**Finger-sensing data glove prototype, right hand**

**Who needs it**
- Deaf-blind people who talk by finger signs and want to type to a computer. Trial centres order each set for one named user.

**What it must do**
- Sense the index, middle and ring fingers: the bend of the middle joint from flat to 90 degrees, and taps on a table.
- Keep up with 3 strokes a second on each finger.
- Leave the fingertips bare, since users read braille with them.
- Last sixty one-hour sessions.

**Limits**
- Fits fingers 17 to 20 mm across on either side of the middle joint, without being remade.
- Stands out at most 4 mm at each side of a finger and 10 mm above its back, leads aside.
- At most 6 g on any finger and 35 g on the hand.
- Whatever isn't worn shares the table with a braille display: at most 130 x 100 mm and 40 mm high, plugs and leads aside.
- The hand can move 150 mm from its resting place.
- Withstands a 30 N tug while a helper fastens it.
- A snagged lead must not damage the worn parts.

**Connections and surroundings**
- The host computer has two free USB type A ports, 5 V and 500 mA each. The set is rated at 5 V, 0.6 W.
- A short at one finger must not heat the skin or stop the other fingers.
- A failed tap sensor must not end a session.
- Dry rooms, sweaty skin.

**Volume, cost and making**
- 20 sets a year.
- Middle price: cost matters, but less than getting a working trial.
- We are a small assistive-device workshop with electronics and textile benches, printers, laser cutting and light machining. Outside suppliers cover circuit boards, moulding, sheet metal, castings and standard components.

The designer's answer:

The hardest limits are on the finger: 4 mm at each side, 10 mm above the back, 6 g, and a bare tip. At 3 strokes a second, sixty one-hour sessions come to 60 x 3,600 x 3 = 648,000 strokes. The wearer supplies all the motion, so there is nothing to drive. What I add must not resist the finger.

**Measuring a joint without a hinge**

A sewn glove with sensors in its back covers the tips; with the tips cut off, it still needs several sizes to keep the sensors over the joints. A hinge with an angle sensor must sit on the joint's axis, where the finger is widest, and squeeze plate, pivot and sensor into 4 mm. Accelerometers on both sides of the joint can't see a bend about a vertical axis. I choose a bought resistive film, 73.7 x 6.35 mm, laid over the back of the joint. It is about 25 kilohms flat and twice that at a right angle.

The film runs about 12 mm above the joint's axis, so a 90 degree bend asks for 12 x 1.57 = 19 mm more length, and a full fist of 102 degrees for up to 21 mm. Fixed at both ends, it would pull the rings together. So I bond its tip to a ring beyond the joint and let its tail slide through a ring before the joint.

With the finger straight, 18 to 21 mm of film stands behind the inner ring. In a fist the film's crimps therefore enter the ring, and the 1.8 mm sleeves behind them can follow. The tunnel is 7.5 x 2.4 mm at its waist and opens in arcs to both mouths, the roof at R12, so there is no edge for a pad or crimp to catch on. The leads follow the film, which keeps the ring captive. I estimate the film's resistance at 2 N mm, or 0.04 N at a fingertip 49 mm away.

Taps need a second sensor. A three-axis accelerometer on a 14.5 x 9.5 mm board goes on the outer ring, the one nearer the tip. The program draws the finger boards and the carrier without their chips and other small components.

**Holding on between the fingers**

A closed ring that passes a 20 mm joint is loose on a 17 mm segment. Each ring is therefore a stiff saddle on the back of the finger with a soft strap beneath. The saddle touches the finger over about 45 degrees to each side of the top and runs on in tangent flats, so a thicker finger still seats on both sides.

The strap is nylon hook-and-loop tape, 6 x 1 mm. It is sewn round one bar, passes under the finger, turns round the other bar and is pressed back on itself. It leaves the finger 57 degrees from the top, which puts the bars above the gap between fingers. At the finger's widest point there are only two layers of tape.

A 30 N pull on the tail puts up to 2 x 30 = 60 N on a bar. Across the 7 mm slot that is 60 x 7 / 8 = 53 N mm, on a wedge with a section modulus of about 7.6 mm3: 7 MPa. I allow 12 MPa at the R0.5 roots.

At 60 of each saddle a year a mould doesn't pay, so I print them solid in black PETG. Standing on an end face, the tunnel, channel and finger seat need no support. The price is that the bar is stressed across its layers, where I count on 17 MPa. The cheeks may see 25 MPa along theirs, an estimate for the pull test.

The outer saddle has an open channel, 6.6 mm wide, for the film's tip. The board closes it, located by two keys and glued to a land at each side. A 3 mm foam pad in the 2.05 mm between film and board presses the film onto its bond.

**Leads, faults and the table unit**

A ready-made STM32F4DISCOVERY, 97 x 66 mm and about 40 g, saves developing a controller for 20 sets. With its carrier it weighs a little over 80 g, far over the 35 g allowed on the hand, so it stands on the table. A harness board beside it would need a dozen or more loose jumper wires. I plug the controller onto a carrier instead. The carrier is an etched FR4 board with a 19 mm strip left free for the harness plugs.

The 8.5 mm sockets keep the controller's far corner pins 2.5 mm clear of the carrier. Under the board, 6 mm feet hold the data plug's grip 0.25 mm off the table.

Each film forms a divider with 33 kilohms. From flat to 90 degrees the ratio moves from 33/58 to 33/83, or 0.17 of the supply: about 700 steps at 12 bits. A 470 nF filter passes 24 Hz with the finger flat and 17 Hz bent.

Each finger board has its own bus and its own 100 ohm feed from 3 V. A short draws 30 mA, and the 90 mW is lost on the carrier, away from the skin. Three shorts together stay under the 100 mA fuse. The four motion ports are alike, and the fourth stays free for a spare board.

Ribbons and twisted pairs use cores of 19 strands of 0.08 mm. At the finger board a cord ties the ribbon down by its insulation, and hot-melt covers the joints, so the wire flexes away from its solder. The plugs don't latch, so that a snag can part them.

Power enters at the controller and data leaves by a serial bridge on the carrier. That takes both of the host's ports.

**Building and repairing**

The carrier is soldered first, then the controller is pressed in. For each finger I fit leads and sleeves to the film, thread the inner saddle on from the tip, glue the tip into the outer saddle, add the foam, and hold the wired, lacquered board down until the epoxy sets. Straps are then sewn in. Harness sleeves go on before the wires are spliced and crimped.

A strap is easily replaced. A finger board is glued in, and its ribbon shares a sleeve with two others, so changing a module is bench work. For a failure during a session, each set has a fourth wired board, which the program doesn't draw. It waits unplugged in the set's box, off the table: beside the two boards it would bring the width to about 125 mm and the height to about 44 mm. Its ribbon is 400 mm long, like the index finger's; one of 200 mm would leave the hand less than 100 mm of movement.

**Against the brief**

- Bend to 90 degrees: missed below 2 degrees, met by geometry from there on. On the index, whose inner ring sits closest to the joint, the straps still clear by 1.4 mm, and by about 0.9 mm on a 20 mm finger. Beyond about 95 degrees their loose tails can touch. The first 2 degrees of bend aren't read, because the film first rises against the tunnel's roof. This stays open: the channel floor in the outer saddle must be raised until the flat film bears on that roof, or the buyer asked whether 2 degrees matter.
- Taps: to be tested.
- 3 strokes a second: to be tested. The filter passes about 17 Hz, but the film must also slide back freely at that pace.
- Bare fingertips: met. On the index the film ends 3 mm past the end joint, on the back only.
- Sixty sessions: to be tested. I estimate a million full fists for the ribbon.
- Fingers of 17 to 20 mm: met; the girth grows by 3 x 3.14 = 9.4 mm, which 14 mm of loose tail takes up.
- Side: to be tested. The straps' turns stand out 3.1 mm at most, on a 17 mm finger; the loose tails, 3.3 mm as they should lie, are soft and may spring out further. Past 4 mm, they need a keeper. Height: met, 8.7 mm over the hot-melt, and 9.3 mm on a 20 mm finger.
- Mass: about 4.5 g a finger, and 3 x 4.5 + 15 = 28.5 g with the whole harness. Estimates, to be weighed.
- Table unit: met. The two boards take 113 x 90.5 x 31.2 mm of the 130 x 100 x 40 mm allowed, and the spare finger board stays in the set's box until a sensor fails.
- 150 mm of movement: met, with just under 200 mm of slack. Beyond that the hand drags the unit or pulls plugs off, since nothing ties the harness at the wrist.
- 30 N tug: to be tested. Once closed, a strap should open at about 15 N of tension in the tape. A 30 N pull on the ring reaches that, at 30 / 2 = 15 N a side, so the gripping lap must be made longer, unless the buyer, still to be asked, wants the strap to open.
- Snagged lead: to be tested. A motion plug should part at 2 to 4 N, but a snag at the ribbons' shared sleeve can load all three, 6 to 12 N. The bend plug has six contacts and will hold harder, and its pull goes through the film's crimps. If worn parts give before the plugs, the harness needs a tie at the wrist.
- 0.6 W: to be measured. The controller takes 0.5 W and the finger circuits at most 0.025 W, which leaves 0.075 W for the bridge. At 5 V, 0.6 W is 120 mA, well within a port's 500 mA.
- Short at a finger: for the other fingers, met for a single fault, with 30 mA at most at a board, and 3 V over 33 kilohms, or 0.09 mA, between a film's leads. For the skin, not shown yet: a partial short of 100 ohms leaves 1.5 V x 15 mA = 22.5 mW at the board, and the warming under the saddle has to be measured.
- Failed tap sensor: to be tested. The spare can take over, but only taped on. It goes on top of the finger's inner saddle, where it stands at most 9.6 mm above the finger, with 1 mm allowed for its solder joints; on the failed board it would stand over 12 mm. From the index finger's inner saddle to the fourth port is about 150 mm, so 150 mm of movement takes 300 of the ribbon's 400 mm. The spare adds about 1 g to the finger and 3.5 g to the hand, which then carries 32 g. How well it reads taps when taped on there and plugged in during a session is to be tested.
- Sweat: the boards are lacquered, but the film's crimps stay bare. To be tested; if sweat corrodes or bridges them, they must be lacquered too.
- Cost: not costed; parts and bench hours per set have still to be added up.

design.py (build123d, millimetres) builds the pieces and their assembly, and ends with product, the parts list, where each made piece names the folder of its shop programs. Its other words: bodies: what moves as one, the first standing still; joins: how the copies of a body hold; joints: a tree, each at 0 in the pose drawn; cables: drawn only; order: each copy with the way it comes from, and how far; show: about six seconds of the product at work; in_place: wound, tied or threaded where it sits; yearly: how many are made in a year; spec: the ratings, loads, sizes and flows of such a product; drives: what moves each axis. Part 1 of 2:

FILE: design.py
"""Finger-sensing glove prototype: three ring modules, their harness, and a controller on its carrier."""
import functools
import math

from build123d import *


GRID = 2.54
ON_FLOOR = (Align.CENTER, Align.CENTER, Align.MIN)
HANGING = (Align.CENTER, Align.CENTER, Align.MAX)

# Finger rings. X runs to the fingertip, Y to the thumb, Z up from the finger's axis.
INNER_R, OUTER_R = 9.5, 8.5  # the finger under each ring
SQUEEZE, BULGE_L = 0.2, 1.5  # a ring that is pulled tight presses into the flesh, which rises beside it
OUTER_RING_AT = 17  # beyond the middle joint
SADDLE_L, SADDLE_EDGE_R, LEAD_IN = 10.5, 0.5, 0.3
INNER_TOP_W, INNER_TOP_Z, OUTER_TOP_W, OUTER_TOP_Z = 12, 15, 14, 14.3
# Film, crimps and sleeves all slide through the inner saddle's tunnel, with 0.5 of play or more at its waist
TUNNEL_W, TUNNEL_H, TUNNEL_Z, ROOF_FLARE, SIDE_FLARE, FLOOR_FLARE = 7.5, 2.4, 10.5, 1.2, 0.8, 0.4
STRIP_Z = 12  # the outer saddle holds the film so high that it bears on that roof from a bend of 2 degrees on
CHANNEL_W = 6.6  # lines the sensor up in the outer saddle; open on top for the glue
KEY_L, KEY_W, KEY_H, KEY_R, KEY_Y, KEY_PLAY = 2, 1.2, 0.8, 0.5, 4.4, 0.15  # two keys locate the finger board
WING_ANGLE = 57  # from the top to where the strap leaves the finger, so that the bars stand above the gap between the fingers
# A pull of 30 N on the strap's tail puts up to 60 N on a bar: 12 MPa across its layers, and 25 along them in the cheeks
BAR_R, TOE_R, BAR_UP, BAR_PLAY, SLOT_GAP, SLOT_PLAY = 1.6, 0.6, 2.3, 0.05, 1.4, 1.0
ROOT_R, CHEEK_RIM = 0.5, 0.6  # the fillet round each end of bar and slot, and how far the cheek stands beyond the bar
STRAP_W, STRAP_T, HOOK_GAP, STRAP_FLAT, STRAP_CORNER_R = 6, 1.0, 0.05, 1.2, 1
STRAP_BEND_R = BAR_R + BAR_PLAY
SEWN_TO, HOOKED_TO = 145, 170  # angles from the top at which the laps end: 1.5 widths sewn, about 15 gripping
TAIL_FLAT, TAIL_R, TAIL_ANGLE, TAIL_L = 6.5, 6, 50, 2  # the loose tail, which a thicker finger takes up

# Bend sensor, 2.2 inch type: 73.7 x 6.35, tabs at 2.54. Its tip is bonded in the outer saddle, and its tail slides in the inner one.
# A fist draws the tail 19 forward. A thicker finger or rings further apart draw the sleeves in after it, so it never leaves the tunnel
STRIP_W, STRIP_T, STRIP_TIP_R, STRIP_BEND_R = 6.35, 0.25, 2, 25
STRIP_TAIL, STRIP_TIP = 34.5, 30  # before and beyond the middle joint
RISE_ANGLE = 2  # the tail springs up against the tunnel's roof
PAD_COUNT, PAD_PITCH, PAD_L, PAD_W, PAD_T, PAD_START = 20, 2.1, 1.1, 4, 0.25, 3.5
CRIMP_L, CRIMP_W, CRIMP_T, CRIMP_PRONGS, PRONG_L, TAB_L, LEAD_D = 6, 1.8, 0.4, 3, 1.2, 5, 0.9
SLEEVE_D, SLEEVE_L, NOSE_L = 1.8, 17, 1

# Finger board
FINGER_BOARD_L, FINGER_BOARD_W, FINGER_BOARD_T, FINGER_BOARD_R = 9.5, 14.5, 1.0, 1
CORE_HOLE_D, CORE_HOLE_X, CORE_HOLE_PITCH, CORES, CORE_D = 0.6, -1.3, 1.27, 4, 1.0
CORE_HOLES = [(CORE_HOLE_X, (k - (CORES - 1) / 2) * CORE_HOLE_PITCH) for k in range(CORES)]
RIBBON_NETS = ["SDA", "GND", "SCL", "+3V"]
LAMINATE = "#b5a26a"  # both boards have a clear mask
# The ribbon lies flat on the board; only its stripped ends turn down into the holes
BARE_D, BARE_BEND_R, RIBBON_Z = 0.4, 1.2, FINGER_BOARD_T + CORE_D / 2
LACING_D, LACING_X, LACING_HOLE_D = 0.4, -3.5, 0.8  # a cord ties it down by its insulation, so no pull reaches the solder
LACING_HOLES = [(LACING_X, side * (CORES * CORE_D + LACING_HOLE_D) / 2) for side in (-1, 1)]
# Hot-melt covers joints and cord, and tapers along the ribbon, which so bends only beyond the reach of the solder: x, width, height
BEAD, BEAD_R = [(-0.4, 6, 1.8), (-2, 7, 2.8), (-FINGER_BOARD_L / 2, 7, 2.8), (-10, 4.8, 1.6)], 0.6
NOTCH_X, NOTCH_W = KEY_L + KEY_PLAY - SADDLE_L / 2, KEY_W + 2 * KEY_PLAY  # for the keys, from the rear edge
TAPE_L, TAPE_W, TAPE_T = 9, 6, 3  # the board squeezes it by a third: it presses the sensor on its bond and covers the solder joints

# Carrier. The controller's middle is the origin.
BOARD_T = 1.6
CARRIER_X0, CARRIER_X1, CARRIER_Y0, CARRIER_Y1 = -52, 38.5, -64, 49
FOOT_D, FOOT_H, FOOT_IN = 12, 6, (14, 8)  # room for the solder side and the data plug
CARRIER_TOP = FOOT_H + BOARD_T
TOOLING_HOLE, TOOLING_D = (-48.5, 43.5), 1.0
PIN, PIN_HOLE_D, PIN_OUT, PIN_TAIL, HEADER_H, PIN_LEAD = 0.64, 1.0, 6, 3, 2.5, 0.2  # 2.54 mm pin headers
PRESS = 0.04  # by which a socket, header body or contact is tighter than its pin or plug
SOCKET_H, SOCKET_ROWS, SOCKET_X, SOCKET_Y, SOCKET_DEPTH = 8.5, 25, 25.4, -15.5, 6.5
HOUSING_H, HOUSING_FLOOR, WINDOW_Z, WINDOW_H = 14, 1, 5, 1.5
CONTACT, CONTACT_L, CONTACT_GRIP, BARREL_DEPTH = 1.7, 10.5, 5.5, 3.5  # crimp contacts
MOTION_WAYS, BEND_WAYS = (5, 3), (7, 4)  # ways, and the blanked one that keys the plug
MOTION_PORTS = {"Index": (-39.5, 12), "Ring": (-39.5, -2.5), "Middle": (-39.5, -17), "Spare": (-37, -42)}
BEND_PORT = (-44, -33.5)
SPARE_PORT, SPARE_COLUMNS = (-46, 12.5), 3
SUPPLY_PORT, SUPPLY_WAYS = (-48, -32), 4
DATA_SOCKET = (-2.5, CARRIER_Y0 + 0.5)  # its mouth, on the solder side

# USB mini-B socket and plug, USB A plug
USB_W, USB_L, USB_H, USB_PEG_D, USB_PEG_X, USB_PEG_Y = 7.7, 9.25, 4, 0.9, 2.2, 5.9
EAR, EAR_Y, LATCH_SLOT, LATCH_X = (1.1, 2, 0.3), (3, 8), (0.8, 3.5), 1.6  # a socket's solder ears, and the slots of its springs
SHELL_W, SHELL_H, SHELL_L, SHELL_IN, SHELL_CORNER = 6.8, 3, 8, 6.5, 0.8
GRIP_W, GRIP_H, GRIP_L, GRIP_R, GRIP_TAPER = 10.5, 7.5, 17.5, 1.5, 5
PANEL_W, PANEL_L, PANEL_DEPTH = 6.5, 10, 0.4  # a sunk thumb panel in each face of the grip
RELIEF_D, RELIEF_END_D, RELIEF_L, RELIEF_RIBS, RIB_GAP, HOST_D = 6.6, 4.8, 7, 3, 0.7, 3.2
A_SHELL, A_GRIP = (12, 12, 4.5), (15.5, 22, 7.5)  # the host's ends

# Controller: places of its parts, and sizes as (across, along, high)
CONTROLLER_W, CONTROLLER_L, STUB_H, FILLET_D = 66, 97, 2.5, 1.7
CONTROLLER_Z = CARRIER_TOP + SOCKET_H + HEADER_H
CONTROLLER_TOP = CONTROLLER_Z + BOARD_T
POWER_SOCKET = (-0.7, CONTROLLER_L / 2 + 0.5)
PROCESSOR, PROGRAMMER, LEAD_PITCH, CHIP_H = ((0, -0.3), 14, 25), ((-1.7, 29), 7, 12), 0.5, 1.5  # place, body, leads a side
SMALL_CHIPS = [((-6, -28), (6, 6, 1)), ((0.4, -17.3), (3, 3, 1)), ((14.4, -40), (4, 4.7, 1.2)), ((7.7, -26), (3, 1.6, 1.1)), ((5, -38), (3, 1.6, 1.1)),
               ((-18.7, 19), (1.6, 3, 1.1)), ((-23, 38.3), (1.6, 2.6, 1)), ((15.3, 38.5), (3, 1.6, 1.1)), ((20.6, 35), (1.6, 2.6, 1))]
CRYSTALS, CRYSTAL = [((-13.4, 31), 90), ((-2.5, 15.2), 0)], (11, 4.5, 3.5)
TANTALUMS, TANTALUM = [((-15.2, 14), 90), ((-9.8, 15), 90), ((-3.3, -36.3), 90), ((9.4, -30.2), 0)], (3.2, 1.8, 1.6)
LAMPS, LAMP = [((-16.7, 42), 90), ((8.8, 36.3), 90)], (3.5, 2.8, 1.8)
BUTTON_X, BUTTON_Y, BUTTON_BASE, BUTTON_CAP_D, BUTTON_CAP_H = 11.9, -16.3, (6, 6, 3.5), 3.8, 6.3
BUTTON_RIVET_D, BUTTON_RIVET_H, BUTTON_PITCH = 1, 0.3, 4.4
JACK_CHAMFER, JACK_WINDOW = 1.2, (1, 2, 2)
JACK_AT, JACK, JACK_NOSE_D, JACK_NOSE_L, JACK_BORE, JACK_AXIS_H = (-14.2, -41.3), (8.5, 14.4, 11), 6, 3.5, 3.6, 6.5  # 3.5 mm audio
MICRO_AT, MICRO, MICRO_WALL = (4.2, -46), (7.5, 5.6, 2.6), 0.3  # USB micro-AB
DEBUG_AT, DEBUG_WAYS = (-27.2, 31), 6
GROUND_X, GROUND_Y = 26.5, 44.2  # a header of two pins under each far corner
JUMPERS, JUMPER = [(14, 30.7), (14, 25.3), (-15.7, 6.2)], (2.5, 5, 8.5)
PASSIVE = (1.6, 0.8, 0.6)
# rows of chip resistors and capacitors: first place, count, step
PASSIVE_ROWS = [((-22.5, 24), 6, (0, 2.2)), ((-18.5, 29), 3, (0, 2.4)), ((-8.2, 25), 5, (0, 2.2)), ((5.5, 25), 4, (0, 2.4)), ((9.5, 27), 3, (0, 2.2)), ((-12, 21), 9, (3, 0)),
                ((7, 11), 4, (0, 2.2)), ((12, 4), 6, (0, 2.4)), ((-6, 10.3), 4, (3, 0)), ((-14.5, -5), 3, (0, 2)), ((12.5, -4), 3, (0, 2.2)), ((-14, -10.7), 9, (3.2, 0)),
                ((-5, -20), 3, (0, 2.6)), ((5.5, -20), 3, (0, 2.6)), ((-4, -22.7), 6, (2.8, 0)), ((-13.5, -30), 3, (0, 2.4)), ((0, -33), 4, (0, 2.2)), ((3.5, -34), 5, (0, 2.2)),
                ((7, -34.5), 4, (2.8, 0)), ((13.5, -31), 4, (0, 2.2)), ((-5, -45), 3, (0, 2.2)), ((13.5, -46.5), 2, (0, 2)), ((-11, 39), 3, (0, 2.2)), ((7, 41), 2, (0, 2.2)),
                ((0.4, -21.2), 2, (0, 8))]

# Harness: ribbon at 1.0 pitch, twisted pairs and heat-shrink sleeves. All cores are flexible 28 AWG, 19 strands of 0.08
WRAP_L, BINDER_L, SHRINK_WALL, SHRINK_PLAY, TWIST_STEP = 19, 14, 0.25, 0.1, 3.5
SPLICE_L, SPLICE_PITCH = 12, 2  # each soldered splice lies in the middle of a sleeve of its own

# The wearer's hand. Its frame: X from the wrist to the knuckles, Y to the thumb. The knuckles' axes are parallel, so the fingers keep their spread
WRIST, WRIST_Z, WRIST_R, HAND_HEADING = (-29, -154), 26, 25, 152
WRIST_RANGE, KNUCKLE_RANGE, MIDDLE_RANGE, END_RANGE = 60, 75, 102, 71
MIDDLE_POSE = 20
KNUCKLE_R, MIDDLE_R, END_R, TIP_R, WAIST, JOINT_GAP = 10.4, 10, 8.3, 7.5, 0.1, 0.05
# place of the middle joint; heading, pitch and roll; the three segments; flexion of the end joint; inner ring before the middle joint
FINGERS = {
    "Index": ((-163, -124, 39), (162, 10, 5), (46, 27, 22), 32, 12.5),
    "Middle": ((-155, -98.5, 35), (153, 5, 4), (49, 30, 23), 8, 15.5),
    "Ring": ((-137.5, -79, 28), (149, 4, 12), (46, 29, 22), 2, 15.5),
}
# x, y, z, width, height, roll
ARM = [(-128, 6, 33, 70, 60, 0), (-60, -1, 28, 60, 48, 0), (-30, -2, 26, 60, 44, 2), (-8, -3, 26, 63, 42, 5), (10, 0, 27, 66, 41, 9),
       (30, 2, 29, 79, 41, 14), (55, 3, 32, 90, 37, 18), (78, 1, 33, 91, 31, 20), (92, 0, 32, 87, 24, 20), (99, 0, 31, 82, 19, 20)]
THUMB = [(10, 14, 24, 26, 26, 0), (27, 25, 25, 38, 36, 0), (48, 43, 24, 39, 32, 0), (64, 53, 20, 26, 25, 0), (84, 60, 16, 21, 20, 0),
         (96, 59, 13, 17, 17, 0), (104, 59, 11, 15, 14, 0)]
LITTLE = [(66, -29, 22, 20, 20, 0), (84, -32, 22, 21, 21, 0), (102, -35, 19, 16, 17, 0), (118, -36, 16, 16, 16, 0), (140, -36, 9, 14, 14, 0), (153, -33, 7, 13, 12, 0)]
CUFF = [(-131, 9, 36, 89, 71, 0), (-80, 0, 32, 76, 63, 0), (-32, -4, 28, 68, 55, 0)]
CUFF_EDGE, CUFF_SKEW = -45, -18
HAND_BACK = (-5, -32)  # leads beyond this x and y move with the hand


def polar(r, angle):
    """A point of a section, at an angle from its top."""
    return Vector(r * math.sin(math.radians(angle)), r * math.cos(math.radians(angle)))


# ---------------------------------------------------------------- finger modules

def wing(finger_r):
    """The centre of the bar's nose, and the angle at which the strap's return lies down on the strap."""
    nose = polar(finger_r + STRAP_T + STRAP_BEND_R, WING_ANGLE) + polar(BAR_UP, WING_ANGLE - 90)
    lands = math.degrees(math.atan2(nose.X, nose.Y) + math.acos((finger_r + STRAP_T + HOOK_GAP - STRAP_BEND_R) / nose.length))
    return nose, lands


def touching(start, centre, radius, turn):
    """The angle at which a line from start touches a circle, running clockwise (turn 1) or against the clock (-1)."""
    away = start - centre
    return math.degrees(math.atan2(away.X, away.Y) + turn * math.acos(radius / away.length))


def saddle(finger_r, top_w, top_z):
    """Each wing is two deep cheeks that lie on the finger, and between them a bar whose wedge fills the strap's loop."""
    nose, outside = wing(finger_r)
    half_wedge = (outside - WING_ANGLE) / 2
    toe = nose + polar((BAR_R - TOE_R) / math.sin(math.radians(half_wedge)), WING_ANGLE + half_wedge + 90)
    corner, seat = Vector(top_w / 2, top_z), touching(toe, Vector(), finger_r + TOE_R + CHEEK_RIM, -1)

    def round_bar(start, end, rim):
        """From an angle on the nose, down the outside, to an angle on the toe."""
        over = ThreePointArc(*(nose + polar(BAR_R + rim, a) for a in (start, (start + outside) / 2, outside)))
        under = ThreePointArc(*(toe + polar(TOE_R + rim, a) for a in (outside, (outside + end) / 2, end)))
        Line(over @ 1, under @ 0)
        return over @ 0, under @ 1

    with BuildPart() as slots:
        with BuildSketch(Plane.YZ):
            with Locations(Location(nose + polar(BAR_R + SLOT_GAP, WING_ANGLE - 90), -WING_ANGLE)):
                Rectangle(SADDLE_L, SADDLE_L, align=(Align.MIN, Align.CENTER))
            with BuildLine():
                Line(*round_bar(WING_ANGLE - 180, WING_ANGLE + 180, 0))
            make_face(mode=Mode.SUBTRACT)
        extrude(amount=(STRAP_W + SLOT_PLAY) / 2, both=True)
        fillet(slots.faces().filter_by(Plane.YZ).edges(), ROOT_R)
        mirror(about=Plane.XZ)
    with BuildPart() as part:
        with BuildSketch(Plane.YZ) as section:
            with BuildLine():
                flank, heel = round_bar(touching(corner, nose, BAR_R + CHEEK_RIM, 1), seat + 180, CHEEK_RIM)
                Polyline(heel, polar(finger_r, seat), (0, polar(finger_r, seat).Y), (0, top_z), corner, flank)
            make_face()
            mirror(about=Plane.YZ)
            fillet(section.vertices().group_by(Axis.Y)[-1].filter_by(lambda v: abs(v.X) > 1), SADDLE_EDGE_R)
        extrude(amount=SADDLE_L / 2, both=True)
        chamfer(part.edges().filter_by(Plane.YZ), LEAD_IN)
        with BuildSketch(Plane.YZ):
            Circle(finger_r)
        extrude(amount=SADDLE_L, both=True, mode=Mode.SUBTRACT)
        add(slots.part, mode=Mode.SUBTRACT)
    return part.part


def waisted(low, low_flare, high, high_flare):
    """An outline along the saddle that opens in arcs from its middle to both ends."""
    with BuildSketch() as outline:
        with BuildLine():
            above = ThreePointArc((-SADDLE_L / 2, high + high_flare), (0, high), (SADDLE_L / 2, high + high_flare))
            below = ThreePointArc((-SADDLE_L / 2, low - low_flare), (0, low), (SADDLE_L / 2, low - low_flare))
            Line(above @ 0, below @ 0)
            Line(above @ 1, below @ 1)
        make_face()
    return outline.sketch


def tunnel():
    """The film bears on a curve, so no pad or crimp catches, and the tail can tilt without jamming."""
    profile, plan = waisted(TUNNEL_Z, FLOOR_FLARE, TUNNEL_Z + TUNNEL_H, ROOF_FLARE), waisted(-TUNNEL_W / 2, SIDE_FLARE, TUNNEL_W / 2, SIDE_FLARE)
    with BuildPart() as part:
        extrude(Plane.XZ * profile, amount=TUNNEL_W, both=True)
        extrude(plan, amount=INNER_TOP_Z, both=True, mode=Mode.INTERSECT)
    return part.part


def make_inner_saddle():
    with BuildPart() as part:
        add(saddle(INNER_R, INNER_TOP_W, INNER_TOP_Z))
        add(tunnel(), mode=Mode.SUBTRACT)
    return part.part


def make_outer_saddle():
    with BuildPart() as part:
        add(saddle(OUTER_R, OUTER_TOP_W, OUTER_TOP_Z))
        # the sensor is laid into this channel from above; the finger board, bonded to the land on each side, closes it
        with Locations((0, 0, STRIP_Z)):
            Box(SADDLE_L, CHANNEL_W, OUTER_TOP_Z, align=ON_FLOOR, mode=Mode.SUBTRACT)
        chamfer(part.edges().group_by(Axis.Z)[-1].filter_by(Axis.X).filter_by_position(Axis.Y, -CHANNEL_W / 2 - LEAD_IN, CHANNEL_W / 2 + LEAD_IN), LEAD_IN)
        # the keys run from the rear face, on which the saddle is printed
        with BuildSketch(Plane.XY.offset(OUTER_TOP_Z - LEAD_IN)) as keys:
            with Locations(*[((KEY_L - SADDLE_L) / 2, side * KEY_Y) for side in (-1, 1)]):
                Rectangle(KEY_L, KEY_W)
            fillet(keys.vertices().group_by(Axis.X)[-1], KEY_R)
        extrude(amount=LEAD_IN + KEY_H)
        chamfer(part.edges().group_by(Axis.Z)[-1].filter_by_position(Axis.X, LEAD_IN - SADDLE_L / 2, 0), LEAD_IN)
    return part.part


def strap_runs(finger_r):
    """The strap from its sewn end to its tail: each flat, then the inner radius and angle of the bend after it."""
    nose, lands = wing(finger_r)
    lap_r = finger_r + STRAP_T + HOOK_GAP
    leg = math.sqrt(nose.length ** 2 - (lap_r - STRAP_BEND_R) ** 2)
    turn = 180 + lands - WING_ANGLE
    return [(STRAP_FLAT, lap_r, lands - SEWN_TO), (leg, STRAP_BEND_R, -turn), (BAR_UP, finger_r, 360 - 2 * WING_ANGLE), (BAR_UP, STRAP_BEND_R, -turn),
            (leg, lap_r, lands - HOOKED_TO), (TAIL_FLAT, TAIL_R, -TAIL_ANGLE), (TAIL_L, 0, 0)]


def strap_start(finger_r):
    """The middle of the strap's sewn end, and the way the strap runs from it."""
    heading = polar(1, 90 - SEWN_TO)
    return polar(finger_r + 1.5 * STRAP_T + HOOK_GAP, -SEWN_TO) - heading * STRAP_FLAT, heading


def strap(finger_r):
    """Tape with hooks and loops on one face: sewn round one bar, led under the finger and round the other, and pressed back on itself."""
    at, heading = strap_start(finger_r)
    with BuildPart() as part:
        with BuildSketch(Plane.YZ):
            with BuildLine():
                for flat, radius, angle in strap_runs(finger_r):
                    at = Line(at, at + heading * flat) @ 1
                    if angle:
                        bend = JernArc(at, heading, radius + STRAP_T / 2, angle)
                        at, heading = bend @ 1, bend % 1
            trace(line_width=STRAP_T)
        extrude(amount=STRAP_W / 2, both=True)
        ends = part.faces().filter_by(lambda f: abs(f.area - STRAP_W * STRAP_T) < 1e-4)
        fillet(ends.edges().filter_by(Axis.X, reverse=True), STRAP_CORNER_R)
    return part.part


def make_inner_strap():
    return strap(INNER_R)


def make_outer_strap():
    return strap(OUTER_R)


STRIP_CORNER = Vector(STRIP_Z * math.tan(math.radians(MIDDLE_POSE / 2)), STRIP_Z)
STRIP_END = STRIP_CORNER + polar(STRIP_CORNER.X + STRIP_TAIL, RISE_ANGLE - 90)


def film(keep):
    """The sensor's film as it lies over the middle joint, which is its origin.
    It is one unbroken strip, drawn in two lengths that meet over the joint so that each moves with its ring"""
    tip = polar(STRIP_Z, MIDDLE_POSE) + polar(STRIP_TIP, MIDDLE_POSE + 90)
    with BuildLine() as underside:
        FilletPolyline(tip, STRIP_CORNER, STRIP_END, radius=STRIP_BEND_R)
    path = Plane.XZ * underside.wire()

    def on_strip(from_tip):
        ahead = path % (from_tip / path.length)
        return Plane(path @ (from_tip / path.length), x_dir=ahead, z_dir=(ahead.Z, 0, -ahead.X))

    with BuildPart() as part:
        with BuildSketch(Plane(path @ 0, x_dir=(0, 1, 0), z_dir=-(path % 0))):
            Rectangle(STRIP_W, STRIP_T, align=(Align.CENTER, Align.MIN))
        sweep(path=path)
        fillet(part.edges().filter_by(lambda e: abs(e.length - STRIP_T) < 1e-4).sort_by(Axis.X)[-2:], STRIP_TIP_R)
        # the conductor pads, which are printed on the resistive track, stand raised
        with Locations(*[on_strip(PAD_START + k * PAD_PITCH).offset(STRIP_T / 2) for k in range(PAD_COUNT)]):
            Box(PAD_L, PAD_W, STRIP_T / 2 + PAD_T, align=ON_FLOOR)
        split(bisect_by=Plane.YZ.rotated((0, MIDDLE_POSE / 2, 0)), keep=keep)
    return part.part


def make_bend_sensor():
    return film(Keep.TOP)


def make_sensor_tail():
    return film(Keep.BOTTOM)


def make_sensor_tab():
    """A smooth back, with prongs through the film at both sides; the lead's axis is X."""
    with BuildPart() as part:
        with Locations((-CRIMP_L / 2, 0, -CRIMP_T)):
            Box(CRIMP_L, CRIMP_W / 2, CRIMP_T, align=ON_FLOOR)
            with GridLocations((CRIMP_L - PRONG_L) / (CRIMP_PRONGS - 1), 0, CRIMP_PRONGS, 1):
                Box(PRONG_L, CRIMP_W, CRIMP_T, align=ON_FLOOR)
        with BuildSketch(Plane.YZ):
            Circle(LEAD_D / 2)
        extrude(amount=TAB_L)
    return part.part


def make_terminal_sleeve():
    """Its nose is shrunk down on the tab, and leads it into the tunnel."""
    with BuildPart() as part:
        with BuildSketch():
            Polygon((0, LEAD_D / 2), (SLEEVE_L, LEAD_D / 2), (SLEEVE_L, SLEEVE_D / 2), (NOSE_L, SLEEVE_D / 2), (0, SLEEVE_D / 2 - LEAD_IN), align=None)
        revolve(axis=Axis.X)
    return part.part


def make_finger_board():
    with BuildPart() as part:
        with BuildSketch():
            RectangleRounded(FINGER_BOARD_L, FINGER_BOARD_W, FINGER_BOARD_R)
            with Locations(*CORE_HOLES):
                Circle(CORE_HOLE_D / 2, mode=Mode.SUBTRACT)
            with Locations(*LACING_HOLES):
                Circle(LACING_HOLE_D / 2, mode=Mode.SUBTRACT)
            with Locations(*[(NOTCH_X - KEY_L, side * KEY_Y) for side in (-1, 1)]):
                SlotOverall(2 * KEY_L, NOTCH_W, mode=Mode.SUBTRACT)
        extrude(amount=FINGER_BOARD_T)
    return part.part


def make_ribbon_lacing():
    """Through the board's two holes, over the ribbon, and knotted underneath; it is drawn as one closed turn"""
    across, high = CORES * CORE_D, FINGER_BOARD_T + CORE_D
    with BuildPart() as part:
        with BuildSketch(Plane.YZ.offset(LACING_X)):
            with Locations((0, high / 2)):
                RectangleRounded(across + 2 * LACING_D, high + 2 * LACING_D, LACING_D)
                Rectangle(across, high, mode=Mode.SUBTRACT)
        extrude(amount=LACING_D / 2, both=True)
    return part.part


def make_glue_bead():
    """It has the finger board's origin."""
    with BuildPart() as part:
        for x, width, height in BEAD:
            with BuildSketch(Plane.YZ.offset(x)):
                with Locations((0, RIBBON_Z)):
                    RectangleRounded(width, height, BEAD_R)
        loft(ruled=True)
        Box(FINGER_BOARD_L, FINGER_BOARD_W, FINGER_BOARD_T, align=ON_FLOOR, mode=Mode.SUBTRACT)
        add(make_ribbon_lacing(), mode=Mode.SUBTRACT)
        # the room that the ribbon and its stripped ends take
        with BuildSketch(Plane.YZ.offset(CORE_HOLE_X + CORE_HOLE_D / 2)):
            with Locations((0, RIBBON_Z)):
                Rectangle(CORES * CORE_D, CORE_D)
        extrude(amount=BEAD[-1][0], mode=Mode.SUBTRACT)
    return part.part


def make_board_tape():
    with BuildPart() as part:
        with BuildSketch():
            RectangleRounded(TAPE_L, TAPE_W, FINGER_BOARD_R)
        extrude(amount=TAPE_T)
    return part.part


# ---------------------------------------------------------------- carrier and its connectors

def pins(columns, rows, blank=None, at=(0, 0)):
    """Places on the pin grid about their middle, row by row from +Y."""
    return [(at[0] + (c - (columns - 1) / 2) * GRID, at[1] + ((rows - 1) / 2 - r) * GRID) for r in range(rows) if r != blank for c in range(columns)]


SOCKETS = [(-SOCKET_X, SOCKET_Y), (SOCKET_X, SOCKET_Y)]
STACK_PINS = [p for at in SOCKETS for p in pins(2, SOCKET_ROWS, at=at)]
GROUND_HEADERS = [(side * GROUND_X, GROUND_Y) for side in (-1, 1)]
CONTROLLER_PINS = [*STACK_PINS, *(p for at in GROUND_HEADERS for p in pins(1, 2, at=at))]
PORT_PINS = {  # the plugged headers come first; the last motion port stays free for the spare board
    "Bend header-1": pins(1, *BEND_WAYS, BEND_PORT), **{f"Motion header-{k}": pins(1, *MOTION_WAYS, at) for k, at in enumerate(MOTION_PORTS.values(), 1)},
    "Spare header-1": pins(SPARE_COLUMNS, 2, at=SPARE_PORT), "Supply header-1": pins(1, SUPPLY_WAYS, at=SUPPLY_PORT)}
HARNESS_PINS = [p for port in PORT_PINS.values() for p in port]
PLUGGED_PINS = HARNESS_PINS[:(CORES + 2) * len(FINGERS)]
FEET = [(x, y) for x in (CARRIER_X0 + FOOT_IN[0], CARRIER_X1 - FOOT_IN[0]) for y in (CARRIER_Y0 + FOOT_IN[1], CARRIER_Y1 - FOOT_IN[1])]


def make_carrier():
    with BuildPart() as part:
        with BuildSketch():
            with Locations((CARRIER_X0, CARRIER_Y0)):
                Rectangle(CARRIER_X1 - CARRIER_X0, CARRIER_Y1 - CARRIER_Y0, align=Align.MIN)
            with Locations(*STACK_PINS, *HARNESS_PINS):
                Circle(PIN_HOLE_D / 2, mode=Mode.SUBTRACT)
            with Locations(*[(DATA_SOCKET[0] + side * USB_PEG_X, DATA_SOCKET[1] + USB_PEG_Y) for side in (-1, 1)]):
                Circle(USB_PEG_D / 2, mode=Mode.SUBTRACT)
            with Locations(TOOLING_HOLE):
                Circle(TOOLING_D / 2, mode=Mode.SUBTRACT)
        extrude(amount=BOARD_T)
    return part.part


def make_foot():
    with BuildPart() as part:
        with BuildSketch():
            Circle(FOOT_D / 2)
        extrude(amount=-FOOT_H, taper=10)
    return part.part


def make_socket_strip():
    with BuildPart() as part:
        Box(2 * GRID, SOCKET_ROWS * GRID, SOCKET_H, align=ON_FLOOR)
        with Locations(*pins(2, SOCKET_ROWS)):
            Box(PIN, PIN / 2, PIN_TAIL, align=HANGING)
            with Locations((0, 0, SOCKET_H)):
                Box(PIN - PRESS, PIN, SOCKET_DEPTH, align=HANGING, mode=Mode.SUBTRACT)
    return part.part


def header(columns, rows, blank=None):
    with BuildPart() as part:
        with BuildSketch():
            Rectangle(columns * GRID, rows * GRID)
            with Locations(*pins(columns, rows, blank)):
                Rectangle(PIN - PRESS, PIN, mode=Mode.SUBTRACT)
        extrude(amount=HEADER_H)
    return part.part


def make_header_pin():
    with BuildPart() as part:
        with Locations((0, 0, -PIN_TAIL)):
            Box(PIN, PIN, PIN_TAIL + HEADER_H + PIN_OUT, align=ON_FLOOR)
        chamfer(part.edges().filter_by(Plane.XY), PIN_LEAD)
    return part.part


def housing(ways, blank):
    with BuildPart() as part:
        Box(GRID, ways * GRID, HOUSING_H, align=ON_FLOOR)
        with Locations(*pins(1, ways, blank)):
            Box(PIN_HOLE_D, PIN_HOLE_D, HOUSING_FLOOR, align=ON_FLOOR, mode=Mode.SUBTRACT)
            with Locations((0, 0, HOUSING_FLOOR)):
                Box(CONTACT - PRESS, CONTACT, HOUSING_H, align=ON_FLOOR, mode=Mode.SUBTRACT)
            with Locations((-GRID / 2, 0, WINDOW_Z)):  # the latch's window
                Box(GRID, PIN_HOLE_D, WINDOW_H, mode=Mode.SUBTRACT)
    return part.part


def make_crimp_contact():
    with BuildPart() as part:
        Box(CONTACT, CONTACT, CONTACT_L, align=ON_FLOOR)
        Box(PIN - PRESS, PIN, CONTACT_GRIP, align=ON_FLOOR, mode=Mode.SUBTRACT)
        with Locations((0, 0, CONTACT_L)):
            Hole(CORE_D / 2, BARREL_DEPTH)
    return part.part


def make_motion_header():
    return header(1, *MOTION_WAYS)


def make_bend_header():
    return header(1, *BEND_WAYS)


def make_spare_header():
    return header(SPARE_COLUMNS, 2)


def make_supply_header():
    return header(1, SUPPLY_WAYS)


def make_motion_plug():
    return housing(*MOTION_WAYS)


def make_bend_plug():
    return housing(*BEND_WAYS)


def usb_shell(tighter=0):
    """The section of a USB mini-B plug."""
    with BuildSketch() as section:
        Rectangle(SHELL_W - tighter, SHELL_H)
        chamfer(section.vertices().group_by(Axis.Y)[0], SHELL_CORNER)
    return section.sketch


def make_usb_socket():
    """Its mouth is the origin, and faces -Y."""
    with BuildPart() as part:
        Box(USB_W, USB_L, USB_H, align=(Align.CENTER, Align.MIN, Align.MIN))
        with BuildSketch(Plane.XZ):
            with Locations((0, USB_H / 2)):
                add(usb_shell(PRESS))
        extrude(amount=-SHELL_IN, mode=Mode.SUBTRACT)
        with Locations(*[(side * (USB_W + EAR[0]) / 2, y) for side in (-1, 1) for y in EAR_Y]):
            Box(*EAR, align=ON_FLOOR)
        with Locations(*[(side * LATCH_X, SHELL_IN / 2, USB_H) for side in (-1, 1)]):
            Box(*LATCH_SLOT, USB_H / 2, align=HANGING, mode=Mode.SUBTRACT)
    return part.part


def make_usb_plug():
    """The shell points to +Y from the grip's face."""
    with BuildPart() as part:
        for y, width in ((0, GRIP_W), (GRIP_L - GRIP_TAPER, GRIP_W), (GRIP_L, RELIEF_D + GRIP_R)):
            with BuildSketch(Plane.XZ.offset(y)):
                RectangleRounded(width, GRIP_H, GRIP_R)
        loft(ruled=True)
        with BuildSketch(Plane.XY.offset(GRIP_H / 2), Plane.XY.offset(-GRIP_H / 2)):
            with Locations((0, (GRIP_TAPER - GRIP_L) / 2)):
                RectangleRounded(PANEL_W, PANEL_L, GRIP_R / 2)
        extrude(amount=PANEL_DEPTH, both=True, mode=Mode.SUBTRACT)
        with BuildSketch(Plane.XZ):
            add(usb_shell())
        extrude(amount=-SHELL_L)
        # ribbed strain relief
        with BuildSketch():
            Polygon((0, -GRIP_L), (0, -GRIP_L - RELIEF_L), (RELIEF_END_D / 2, -GRIP_L - RELIEF_L), (RELIEF_D / 2, -GRIP_L), align=None)
            with Locations(*[(RELIEF_END_D / 2 - RIB_GAP / 2, -GRIP_L - k * RELIEF_L / (RELIEF_RIBS + 1)) for k in range(1, RELIEF_RIBS + 1)]):
                Rectangle(RELIEF_D, RIB_GAP, align=(Align.MIN, Align.CENTER), mode=Mode.SUBTRACT)
        revolve(axis=Axis.Y)
    return part.part


def make_host_plug():
    """The lead enters at the origin; the shell points to +Y."""
    with BuildPart() as part:
        with BuildSketch(Plane.XZ):
            RectangleRounded(A_GRIP[0], A_GRIP[2], GRIP_R)
        extrude(amount=-A_GRIP[1])
        with Locations((0, A_GRIP[1] + A_SHELL[1] / 2, 0)):
            Box(*A_SHELL)
    return part.part


def shrink_sleeve(across, through, length):
    """Shrunk tight on its cores; drawn with a little play"""
    with BuildPart() as part:
        with BuildSketch():
            RectangleRounded(across + SHRINK_PLAY + 2 * SHRINK_WALL, through + SHRINK_PLAY + 2 * SHRINK_WALL, LEAD_D / 2 + SHRINK_WALL)
            RectangleRounded(across + SHRINK_PLAY, through + SHRINK_PLAY, LEAD_D / 2, mode=Mode.SUBTRACT)
        extrude(amount=length)
    return part.part


def make_bundle_sleeve():
    return shrink_sleeve(CORES * CORE_D, len(FINGERS) * CORE_D, WRAP_L)


def make_ribbon_sleeve():
    return shrink_sleeve(CORES * CORE_D, CORE_D, BINDER_L)


def make_pair_sleeve():
    return shrink_sleeve(2 * LEAD_D, LEAD_D, BINDER_L)


def make_splice_sleeve():
    with BuildPart() as part:
        with BuildSketch():
            Circle((LEAD_D + SHRINK_PLAY) / 2 + SHRINK_WALL)
            Circle((LEAD_D + SHRINK_PLAY) / 2, mode=Mode.SUBTRACT)
        extrude(amount=SPLICE_L)
    return part.part


# ---------------------------------------------------------------- controller, a bought unit

def make_controller():
    with BuildPart() as part:
        with BuildSketch():
            Rectangle(CONTROLLER_W, CONTROLLER_L)
            with Locations(*CONTROLLER_PINS):
                Circle(PIN_HOLE_D / 2, mode=Mode.SUBTRACT)
        extrude(amount=BOARD_T)
    return part.part


def make_controller_header():
    return header(2, SOCKET_ROWS)


def make_ground_header():
    return header(1, 2)


def make_controller_pin():
    """With its solder fillet; the board's top is z = 0."""
    with BuildPart() as part:
        with Locations((0, 0, STUB_H)):
            Box(PIN, PIN, STUB_H + BOARD_T + HEADER_H + PIN_OUT, align=HANGING)
        Cone(FILLET_D / 2, PIN_HOLE_D / 2, PIN, align=ON_FLOOR)
    return part.part


def quad_flat(body, leads):
    with BuildPart() as part:
        Box(body, body, CHIP_H, align=ON_FLOOR)
        chamfer(part.edges().group_by(Axis.Z)[-1], LEAD_PITCH / 2)
        with GridLocations(LEAD_PITCH, 0, leads, 1):
            Box(LEAD_PITCH / 2, body + 2, CHIP_H / 3, align=ON_FLOOR)
        with GridLocations(0, LEAD_PITCH, 1, leads):
            Box(body + 2, LEAD_PITCH / 2, CHIP_H / 3, align=ON_FLOOR)
    return part.part


def make_processor():
    return quad_flat(*PROCESSOR[1:])


def make_programmer():
    return quad_flat(*PROGRAMMER[1:])


def block(size):
    with BuildPart() as part:
        Box(*size, align=ON_FLOOR)
    return part.part


def make_small_chips():
    with BuildPart() as part:
        for at, size in SMALL_CHIPS:
            with Locations(at):
                Box(*size, align=ON_FLOOR)
    return part.part


def make_passives():
    with BuildPart() as part:
        with Locations(*[(x + k * dx, y + k * dy) for (x, y), count, (dx, dy) in PASSIVE_ROWS for k in range(count)]):
            Box(*PASSIVE, align=ON_FLOOR)
    return part.part


def make_crystal():
    with BuildPart() as part:
        with BuildSketch():
            SlotOverall(*CRYSTAL[:2])
        extrude(amount=CRYSTAL[2])
        fillet(part.edges().group_by(Axis.Z)[-1], LEAD_PITCH)
    return part.part


def make_button_base():
    with BuildPart() as part:
        Box(*BUTTON_BASE, align=ON_FLOOR)
        with GridLocations(BUTTON_PITCH, BUTTON_PITCH, 2, 2):
            Cylinder(BUTTON_RIVET_D / 2, BUTTON_BASE[2] + BUTTON_RIVET_H, align=ON_FLOOR)
        with GridLocations(BUTTON_BASE[0] + EAR[0], BUTTON_PITCH, 2, 2):  # its legs
            Box(EAR[0], PIN, EAR[2], align=ON_FLOOR)
    return part.part


def make_button_cap():
    with BuildPart() as part:
        Cylinder(BUTTON_CAP_D / 2, BUTTON_CAP_H, align=ON_FLOOR)
        fillet(part.edges().group_by(Axis.Z)[-1], LEAD_PITCH)
    return part.part


def make_audio_jack():
    with BuildPart() as part:
        Box(*JACK, align=ON_FLOOR)
        chamfer(part.edges().group_by(Axis.Z)[-1].filter_by(Axis.Y), JACK_CHAMFER)
        with Locations((-JACK[0] / 2, 0, JACK_AXIS_H)):  # a contact's window
            Box(*JACK_WINDOW, mode=Mode.SUBTRACT)
        with BuildSketch(Plane.XZ.offset(JACK[1] / 2)):
            with Locations((0, JACK_AXIS_H)):
                Circle(JACK_NOSE_D / 2)
        extrude(amount=JACK_NOSE_L)
        with Locations(Plane.XZ.offset(JACK[1] / 2 + JACK_NOSE_L) * Pos(0, JACK_AXIS_H)):
            Hole(JACK_BORE / 2, JACK[1])
    return part.part


def make_micro_socket():
    with BuildPart() as part:
        Box(*MICRO, align=ON_FLOOR)
        offset(amount=-MICRO_WALL, openings=part.faces().sort_by(Axis.Y)[0])
        with GridLocations(MICRO[0] + EAR[0], 0, 2, 1):
            Box(*EAR, align=ON_FLOOR)
        with Locations(*[(side * MICRO[0] / 4, 0, MICRO[2]) for side in (-1, 1)]):  # for the plug's latches
            Box(LATCH_SLOT[0], LATCH_SLOT[0], MICRO[2] / 2, align=HANGING, mode=Mode.SUBTRACT)
    return part.part


def make_debug_header():
    with BuildPart() as part:
        Box(GRID, DEBUG_WAYS * GRID, HEADER_H, align=ON_FLOOR)
        with Locations(*pins(1, DEBUG_WAYS)):
            Box(PIN, PIN, HEADER_H + PIN_OUT, align=ON_FLOOR)
    return part.part


# ---------------------------------------------------------------- the wearer's hand, a prop

HAND = Pos(*WRIST) * Rot(0, 0, HAND_HEADING)


def frames(name):
    """A finger's frames: at its knuckle, at its middle joint before and after the bend, and after its end joint."""
    place, (heading, pitch, roll), (first, second, _), end_pose, _ = FINGERS[name]
    before = Pos(*place) * Rot(0, 0, heading) * Rot(0, pitch, 0) * Rot(roll, 0, 0)
    after = before * Rot(0, MIDDLE_POSE, 0)
    return before * Pos(-first, 0, 0), before, after, after * Pos(second, 0, 0) * Rot(0, end_pose, 0)


def flesh(rows, start=0, end=0, full=2.0, steps=18):
    """A smooth solid along X through rows. start, end: the depth of a dome there. full: 2 is an ellipse, 3 nearly square."""
    curves = [Edge.make_spline([(r[0], r[k], r[k + 1]) for r in rows], parameters=[r[0] for r in rows]) for k in (1, 3, 4)]

    def row(x):
        place, size, roll = (Vector(c.geom_adaptor().Value(x)) for c in curves)
        return x, place.Y, place.Z, size.Y, size.Z, roll.Z

    def dome(r, depth):
        return [(r[0] + depth * p.X, r[1], r[2], r[3] * p.Y, r[4] * p.Y, r[5]) for p in (polar(1, a) for a in (25, 45, 62, 76, 86)) if depth]

    def filled(v):
        return math.copysign(abs(v) ** (2 / full), v)

    middle = [row(rows[0][0] + (rows[-1][0] - rows[0][0]) * k / steps) for k in range(steps + 1)]
    with BuildPart() as part:
        for x, y, z, width, height, roll in dome(middle[0], -start)[::-1] + middle + dome(middle[-1], end):
            with BuildSketch(Plane(Pos(x, y, z) * Rot(roll, 0, 0) * Plane.YZ.location)):
                with BuildLine():
                    Spline(*[(width / 2 * filled(p.X), -height / 2 * filled(p.Y)) for p in (polar(1, a) for a in range(0, 360, 30))], periodic=True)
                make_face()
        loft()
    return part.part


def segment(radii, socket=0):
    """A finger segment through (x, radius), with a ball at its root; it ends in a socket of that radius, or in the fingertip."""
    (_, root), (length, last) = radii[0], radii[-1]
    with BuildPart() as part:
        with BuildSketch():
            with BuildLine():
                CenterArc((0, 0), root, 90, 90)
                for a, b in zip(radii, radii[1:]):
                    Line(a, b) if a[1] == b[1] else Spline(a, b, tangents=((1, 0), (1, 0)))
                if socket:
                    Polyline((length, last), (length, 0), (-root, 0))
                else:
                    CenterArc((length, 0), last, 0, 90)
                    Line((length + last, 0), (-root, 0))
            make_face()
            if socket:
                with Locations((length, 0)):
                    Circle(socket + JOINT_GAP, mode=Mode.SUBTRACT)
        revolve(axis=Axis.X)
    return part.part


def make_first_segment(name, grow=0):
    length = FINGERS[name][2][0]
    ring = length - FINGERS[name][4]
    under_ring = [(ring + side * SADDLE_L / 2, INNER_R + SQUEEZE) for side in (-1, 1)]
    radii = [(0, KNUCKLE_R), *under_ring, (ring + SADDLE_L / 2 + BULGE_L, MIDDLE_R - WAIST), (length, MIDDLE_R - WAIST)]
    return segment([(x, r + grow) for x, r in radii], MIDDLE_R + grow)


def make_second_segment(name):
    under_ring = [(OUTER_RING_AT + side * SADDLE_L / 2, OUTER_R + SQUEEZE) for side in (-1, 1)]
    return segment([(0, MIDDLE_R), *under_ring, (FINGERS[name][2][1], END_R)], END_R)


def make_third_segment(name):
    return segment([(0, END_R), (FINGERS[name][2][2] - TIP_R, TIP_R)])


@functools.cache
def arm():
    return flesh(ARM, end=8, full=2.4, steps=24)


def beyond_wrist(radius):
    with BuildPart() as part:
        with BuildSketch(Plane.XZ):
            with Locations((0, WRIST_Z)):
                Circle(radius)
                Rectangle(8 * WRIST_R, 8 * WRIST_R, align=(Align.MIN, Align.CENTER))
        extrude(amount=4 * WRIST_R, both=True)
    return part.part


def make_palm():
    with BuildPart() as part:
        add(arm())
        add(beyond_wrist(WRIST_R), mode=Mode.INTERSECT)
        add(flesh(THUMB, start=8, end=9))
        add(flesh(LITTLE, start=6, end=7))
        for name in FINGERS:
            add(HAND.inverse() * frames(name)[0] * make_first_segment(name, JOINT_GAP), mode=Mode.SUBTRACT)
    return part.part


def make_forearm():
    with BuildPart() as part:
        add(arm())
        add(beyond_wrist(WRIST_R + JOINT_GAP), mode=Mode.SUBTRACT)
    return part.part


def make_cuff():
    with BuildPart() as part:
        add(flesh(CUFF, full=2.4, steps=4))
        split(bisect_by=Plane((CUFF_EDGE, 0, 0), z_dir=-polar(1, 90 - CUFF_SKEW)))
        add(arm(), mode=Mode.SUBTRACT)
    return part.part


# ---------------------------------------------------------------- places

INNER_RINGS = {n: frames(n)[1] * Pos(-FINGERS[n][4], 0, 0) for n in FINGERS}
OUTER_RINGS = {n: frames(n)[2] * Pos(OUTER_RING_AT, 0, 0) for n in FINGERS}
TAIL_END = Pos(STRIP_END.X, 0, STRIP_END.Y) * Rot(0, RISE_ANGLE, 180) * Pos(0, 0, STRIP_T + CRIMP_T)
TABS = {n: [frames(n)[1] * TAIL_END * Pos(0, side * GRID / 2, 0) for side in (-1, 1)] for n in FINGERS}
FINGER_BOARDS = {n: OUTER_RINGS[n] * Pos(0, 0, OUTER_TOP_Z) for n in FINGERS}
DATA_MOUTH = Pos(*DATA_SOCKET, FOOT_H) * Rot(0, 180, 0)
POWER_MOUTH = Pos(*POWER_SOCKET, CONTROLLER_TOP) * Rot(0, 0, 180)
PLUGGED = Pos(0, SHELL_IN - SHELL_L, USB_H / 2)
DATA_HOST, POWER_HOST = Pos(44, 88, A_GRIP[2] / 2) * Rot(0, 0, 30), Pos(-6, 118, A_GRIP[2] / 2) * Rot(0, 0, 10)


def on_carrier(at, above=0):
    return Pos(*at, CARRIER_TOP + above)


def on_controller(at, turn=0, above=0):
    return Pos(*at, CONTROLLER_TOP + above) * Rot(0, 0, turn)


# ---------------------------------------------------------------- harness

def crossing(at, heading, twist):
    """A plane across a lead: its X is the lead's width, which lies level at twist 0."""
    heading = Vector(heading).normalized()
    return Plane(at, x_dir=Vector(0, 0, 1).cross(heading), z_dir=heading).location * Rot(0, 0, twist)


def free_run(rows, before, after, riders=()):
    """Stations through rows (x, y, z, twist), each heading from its neighbour before to the one after.
    The first ones ride on the bodies in riders; the rest lie on the back of the hand, or stay with the bench."""
    spots, stations = [Vector(before), *(Vector(r[:3]) for r in rows), Vector(after)], []
    for k, (r, a, b, c) in enumerate(zip(rows, spots, spots[1:], spots[2:])):
        on_hand = (HAND.inverse() * Pos(b)).position
        body = riders[k] if k < len(riders) else "hand" if on_hand.X > HAND_BACK[0] and on_hand.Y > HAND_BACK[1] else "bench"
        stations.append((body, crossing(b, (b - a).normalized() + (c - b).normalized(), r[3])))
    return stations


def through(sleeve, length, layer=0):
    return [("bench", sleeve * Pos(0, layer * CORE_D, z)) for z in (0, length)]


def stop(body, at):
    return [body, [round(v, 2) for v in at.position], [round(v, 3) for v in at.z_axis.direction]]


def core(stations, k, count, pitch):
    return [stop(body, at * Pos((k - (count - 1) / 2) * pitch, 0, 0)) for body, at in stations]


def into_plug(pin):
    return [stop("bench", on_carrier(pin, HEADER_H + z) * Rot(180, 0, 0)) for z in (HOUSING_H + CORE_D, HOUSING_FLOOR + CONTACT_L - BARREL_DEPTH)]


BUNDLE_SLEEVE = crossing((-36, -86, 48), (-8, 16, 3), 90)
RIBBON_SLEEVES = {"Index": crossing((-46, -64, 53), (-6, 11, 5), 90), "Middle": crossing((-57, -58, 55), (-7, 12, -1), 90), "Ring": crossing((-55, -60, 47), (-6, 12, -1), 90)}
END_SLEEVES = {"Middle": crossing((-57, -21, 39), (13, 3, -5), 180), "Ring": crossing((-57, -2, 39), (13, 0, -5), 180)}  # where these ribbons fan out into their plugs
SPLICES = {"Index": crossing((-51, -18, 67), (7, -4, -8), 0), "Middle": crossing((-51, -5, 63), (7, -8, -6), 0), "Ring": crossing((-49, -27, 68), (7, -5, -10), 0)}
GREEN_SLEEVES, WHITE_SLEEVES = ([at * Pos(side * SPLICE_PITCH / 2, 0, 0) for at in SPLICES.values()] for side in (-1, 1))
PAIR_SLEEVES = {"Index": crossing((-77, -48, 66), (-7, 12, 7), 0), "Middle": crossing((-74, -47, 66), (-6, 12, 7), 0), "Ring": crossing((-71, -46, 66), (-5, 12, 7), 0)}

# layer in the bundle; stations that ride on the finger; (x, y, z, twist) from the finger board to the bundle sleeve, and from the ribbon's own sleeve to its plug
RIBBON_WAYS = {
    "Index": (-1, 2, [(-168, -118, 56, 40), (-161, -112, 64, 70), (-151, -107, 74, 45), (-132, -107, 82, 20), (-108, -113, 82, 0), (-92, -128, 75, 10), (-80, -148, 66, 20),
               (-67, -168, 58, 30), (-54, -170, 57, 60), (-42, -157, 58, 30), (-36, -131, 58, 10), (-34, -107, 53, 45)],
              [(-58, -41, 60, 60), (-56, -28, 57, 50), (-48, -11, 49, 60), (-41, 5, 39, 80)]),
    "Middle": (0, 2, [(-155, -95, 51, 10), (-143, -95, 53, 20), (-129, -97, 55, 50), (-114, -100, 57, 70), (-103, -113, 60, 85), (-101, -131, 65, 85), (-108, -147, 68, 20),
                (-111, -160, 66, 60), (-101, -168, 63, 70), (-76, -170, 63, 70), (-52, -167, 63, 70), (-34, -155, 62, 80), (-25, -139, 60, 85), (-29, -117, 56, 85)],
               [(-65, -35, 48, 100), (-63, -26, 43, 140)]),
    "Ring": (1, 1, [(-144, -78, 48, 50), (-144, -93, 58, 60), (-133, -112, 64, 20), (-115, -134, 64, 20), (-102, -144, 62, 60), (-85, -159, 58, 80), (-66, -171, 53, 80),
              (-47, -175, 50, 80), (-34, -162, 53, 70), (-29, -141, 53, 30), (-31, -115, 51, 45)],
             [(-60, -35, 45, 90), (-61, -21, 46, 100), (-64, -8, 43, 130)]),
}
# the twisted pairs meet on the back of the hand, run on side by side, and arch into their plug
TWISTED_WAYS = {"Index": [(-102, -142, 59), (-89, -142, 57)], "Middle": [(-98, -124, 54), (-87, -136, 56)], "Ring": [(-88, -116, 50), (-87, -132, 56)]}
PAIRS_WAY = [(-80, -142, 56, 0), (-59, -154, 53, 0), (-46, -159, 51, 0), (-31, -154, 50, 0), (-18, -141, 49, 0), (-17, -126, 46, 0), (-26, -113, 44, 0),
             (-34, -96, 42, 0), (-45, -85, 42, 0), (-56, -77, 45, 0), (-65, -63, 54, 0)]
# from the pair's sleeve to its splices, and from there to the plug
PAIR_ARCHES = {"Index": ([(-83, -27, 76, 0), (-74, -18, 74, 0), (-61, -14, 72, 0)], [(-42, -26, 46, 0)]),
               "Middle": ([(-78, -21, 77, 0), (-69, -8, 72, 0), (-59, -3, 68, 0)], [(-39, -26, 46, 0)]),
               "Ring": ([(-75, -25, 75, 0), (-65, -22, 73, 0), (-56, -23, 73, 0)], [(-42, -37, 42, 0)])}
DATA_WAY = [(3, -101, 2, 0), (12, -110, 2, 0), (25, -113, 2, 0), (40, -111, 2, 0), (53, -102, 2, 0), (65, -83, 2, 0), (73, -57, 2, 0), (78, -30, 2, 0),
            (78, -3, 2, 0), (71, 29, 2, 0), (59, 60, 2, 0)]
POWER_WAY = [(-2, 96, 14, 0)]
GREY, PALE, GREEN, WHITE = "#a9a9ad plastic", "#d9d0c3 plastic", "#6fae58 plastic", "#f3f0e6 plastic"


def ribbon(name):
    """Four cores side by side, from the finger board's holes to the crimps of its plug."""
    board, port = FINGER_BOARDS[name], pins(1, *MOTION_WAYS, MOTION_PORTS[name])
    plug = on_carrier(MOTION_PORTS[name], HEADER_H + HOUSING_H).position
    owner = f"{name.lower()} second"
    stripped, laid_back = (board * Pos(x, 0, RIBBON_Z) * Rot(0, -90, 0) * Rot(0, 0, 90) for x in (CORE_HOLE_X - BARE_BEND_R, BEAD[-1][0]))
    way = [(owner, stripped), (owner, laid_back)]
    sleeve, (layer, on_finger, over_hand, to_plug) = RIBBON_SLEEVES[name], RIBBON_WAYS[name]
    way += free_run(over_hand, laid_back.position, BUNDLE_SLEEVE.position, [f"{name.lower()} first"] * on_finger)
    end = through(END_SLEEVES[name], BINDER_L) if name in END_SLEEVES else []
    way += [*through(BUNDLE_SLEEVE, WRAP_L, layer), *through(sleeve, BINDER_L)]
    way += [*free_run(to_plug, (sleeve * Pos(0, 0, BINDER_L)).position, END_SLEEVES[name].position if end else plug), *end]
    ends = [{"d": BARE_D, "finish": "tin", "through": [*(stop(owner, board * Pos(*hole, z)) for z in (0, RIBBON_Z - BARE_BEND_R)), *core(way[:1], k, CORES, CORE_D)]}
            for k, hole in enumerate(CORE_HOLES)]
    return ends + [{"d": CORE_D, "finish": GREY, "through": [*core(way, k, CORES, CORE_D), *into_plug(port[k])]} for k in range(CORES)]


def pair(name):
    """A bend sensor's two leads: twisted on the hand, then side by side; each is spliced to a pale tail inside a green or a white sleeve."""
    number, owner, sleeve = list(FINGERS).index(name), f"{name.lower()} first", PAIR_SLEEVES[name]
    port, splice, (arch, to_plug) = pins(1, *BEND_WAYS, BEND_PORT)[2 * number:], SPLICES[name], PAIR_ARCHES[name]
    leaves = TABS[name][0] * Pos(SLEEVE_L + TWIST_STEP, GRID / 2, 0)
    line = Spline(leaves.position, *TWISTED_WAYS[name], tangents=(leaves.x_axis.direction, Vector(PAIRS_WAY[0][:3]) - Vector(TWISTED_WAYS[name][-1])))
    quarters = 4 * round(line.length / TWIST_STEP / 4)
    way = [("hand" if k else owner, crossing(line @ (k / quarters), line % (k / quarters), 90 * k)) for k in range(quarters + 1)]
    way += [(body, at * Pos(0, (1 - number) * LEAD_D, 0)) for body, at in free_run(PAIRS_WAY, line @ 1, sleeve.position)]
    way += [*through(sleeve, BINDER_L), *free_run(arch, (sleeve * Pos(0, 0, BINDER_L)).position, splice.position)]
    before, after = through(splice, SPLICE_L / 2), through(splice * Pos(0, 0, SPLICE_L / 2), SPLICE_L / 2)
    tail = free_run(to_plug, (splice * Pos(0, 0, SPLICE_L)).position, on_carrier(port[0], HOUSING_H).position)
    leads = [{"d": LEAD_D, "finish": GREY, "through": [*(stop(owner, tab * Pos(x, 0, 0) * Rot(0, 90, 0)) for x in (TAB_L, SLEEVE_L)),
                                                       *core(way, k, 2, LEAD_D), *core(before, k, 2, SPLICE_PITCH)]} for k, tab in enumerate(TABS[name])]
    return leads + [{"d": LEAD_D, "finish": PALE, "through": [*core(after, k, 2, SPLICE_PITCH), *core(tail, k, 2, LEAD_D), *into_plug(port[k])]} for k in (0, 1)]


def host_lead(mouth, rows, host, finish):
    start, end = mouth * PLUGGED * Pos(0, -GRIP_L - RELIEF_L, 0) * Rot(90, 0, 0), host * Rot(-90, 0, 0)
    return {"d": HOST_D, "finish": finish, "through": [stop("bench", start), *core(free_run(rows, start.position, end.position), 0, 1, 0), stop("bench", end)]}


if __name__ == "__main__":
    inner_saddle, outer_saddle, inner_strap, outer_strap = make_inner_saddle(), make_outer_saddle(), make_inner_strap(), make_outer_strap()
    sensor, tab, sleeve, finger_board, tape = make_bend_sensor(), make_sensor_tab(), make_terminal_sleeve(), make_finger_board(), make_board_tape()
    foot, socket_strip, motion_header, motion_plug, usb_socket = make_foot(), make_socket_strip(), make_motion_header(), make_motion_plug(), make_usb_socket()
    usb_plug, host_plug, ribbon_sleeve, pair_sleeve = make_usb_plug(), make_host_plug(), make_ribbon_sleeve(), make_pair_sleeve()
    stack_header, stack_pin, crystal, button_cap = make_controller_header(), make_controller_pin(), make_crystal(), make_button_cap()
    header_pin, contact, bead, splice_sleeve = make_header_pin(), make_crimp_contact(), make_glue_bead(), make_splice_sleeve()
    sensor_tail, ground_header, button_base, lacing = make_sensor_tail(), make_ground_header(), make_button_base(), make_ribbon_lacing()
    assembly = Compound(children=[
        Pos(0, 0, FOOT_H) * make_carrier(),  # Carrier-1
        *[Pos(*at, FOOT_H) * foot for at in FEET],  # Foot
        *[on_carrier(at) * socket_strip for at in SOCKETS],  # Socket strip
        *[on_carrier(at) * motion_header for at in MOTION_PORTS.values()],  # Motion header
        on_carrier(BEND_PORT) * make_bend_header(),  # Bend header-1
        on_carrier(SPARE_PORT) * make_spare_header(),  # Spare header-1
        on_carrier(SUPPLY_PORT) * make_supply_header(),  # Supply header-1
        *[on_carrier(at) * header_pin for at in HARNESS_PINS],  # Header pin
        DATA_MOUTH * usb_socket,  # Data socket-1
        *[on_carrier(at, HEADER_H) * motion_plug for n, at in MOTION_PORTS.items() if n in FINGERS],  # Motion plug
        on_carrier(BEND_PORT, HEADER_H) * make_bend_plug(),  # Bend plug-1
        *[on_carrier(at, HEADER_H + HOUSING_FLOOR) * contact for at in PLUGGED_PINS],  # Crimp contact
        BUNDLE_SLEEVE * make_bundle_sleeve(),  # Bundle sleeve-1
        *[at * ribbon_sleeve for at in (*RIBBON_SLEEVES.values(), *END_SLEEVES.values())],  # Ribbon sleeve
        *[at * pair_sleeve for at in PAIR_SLEEVES.values()],  # Pair sleeve
        *[at * splice_sleeve for at in GREEN_SLEEVES],  # Green splice sleeve
        *[at * splice_sleeve for at in WHITE_SLEEVES],  # White splice sleeve
        DATA_MOUTH * PLUGGED * usb_plug,  # Data plug-1
        DATA_HOST * host_plug,  # Data host plug-1
        POWER_MOUTH * PLUGGED * usb_plug,  # Power plug-1
        POWER_HOST * host_plug,  # Power host plug-1
        Pos(0, 0, CONTROLLER_Z) * make_controller(),  # Controller-1
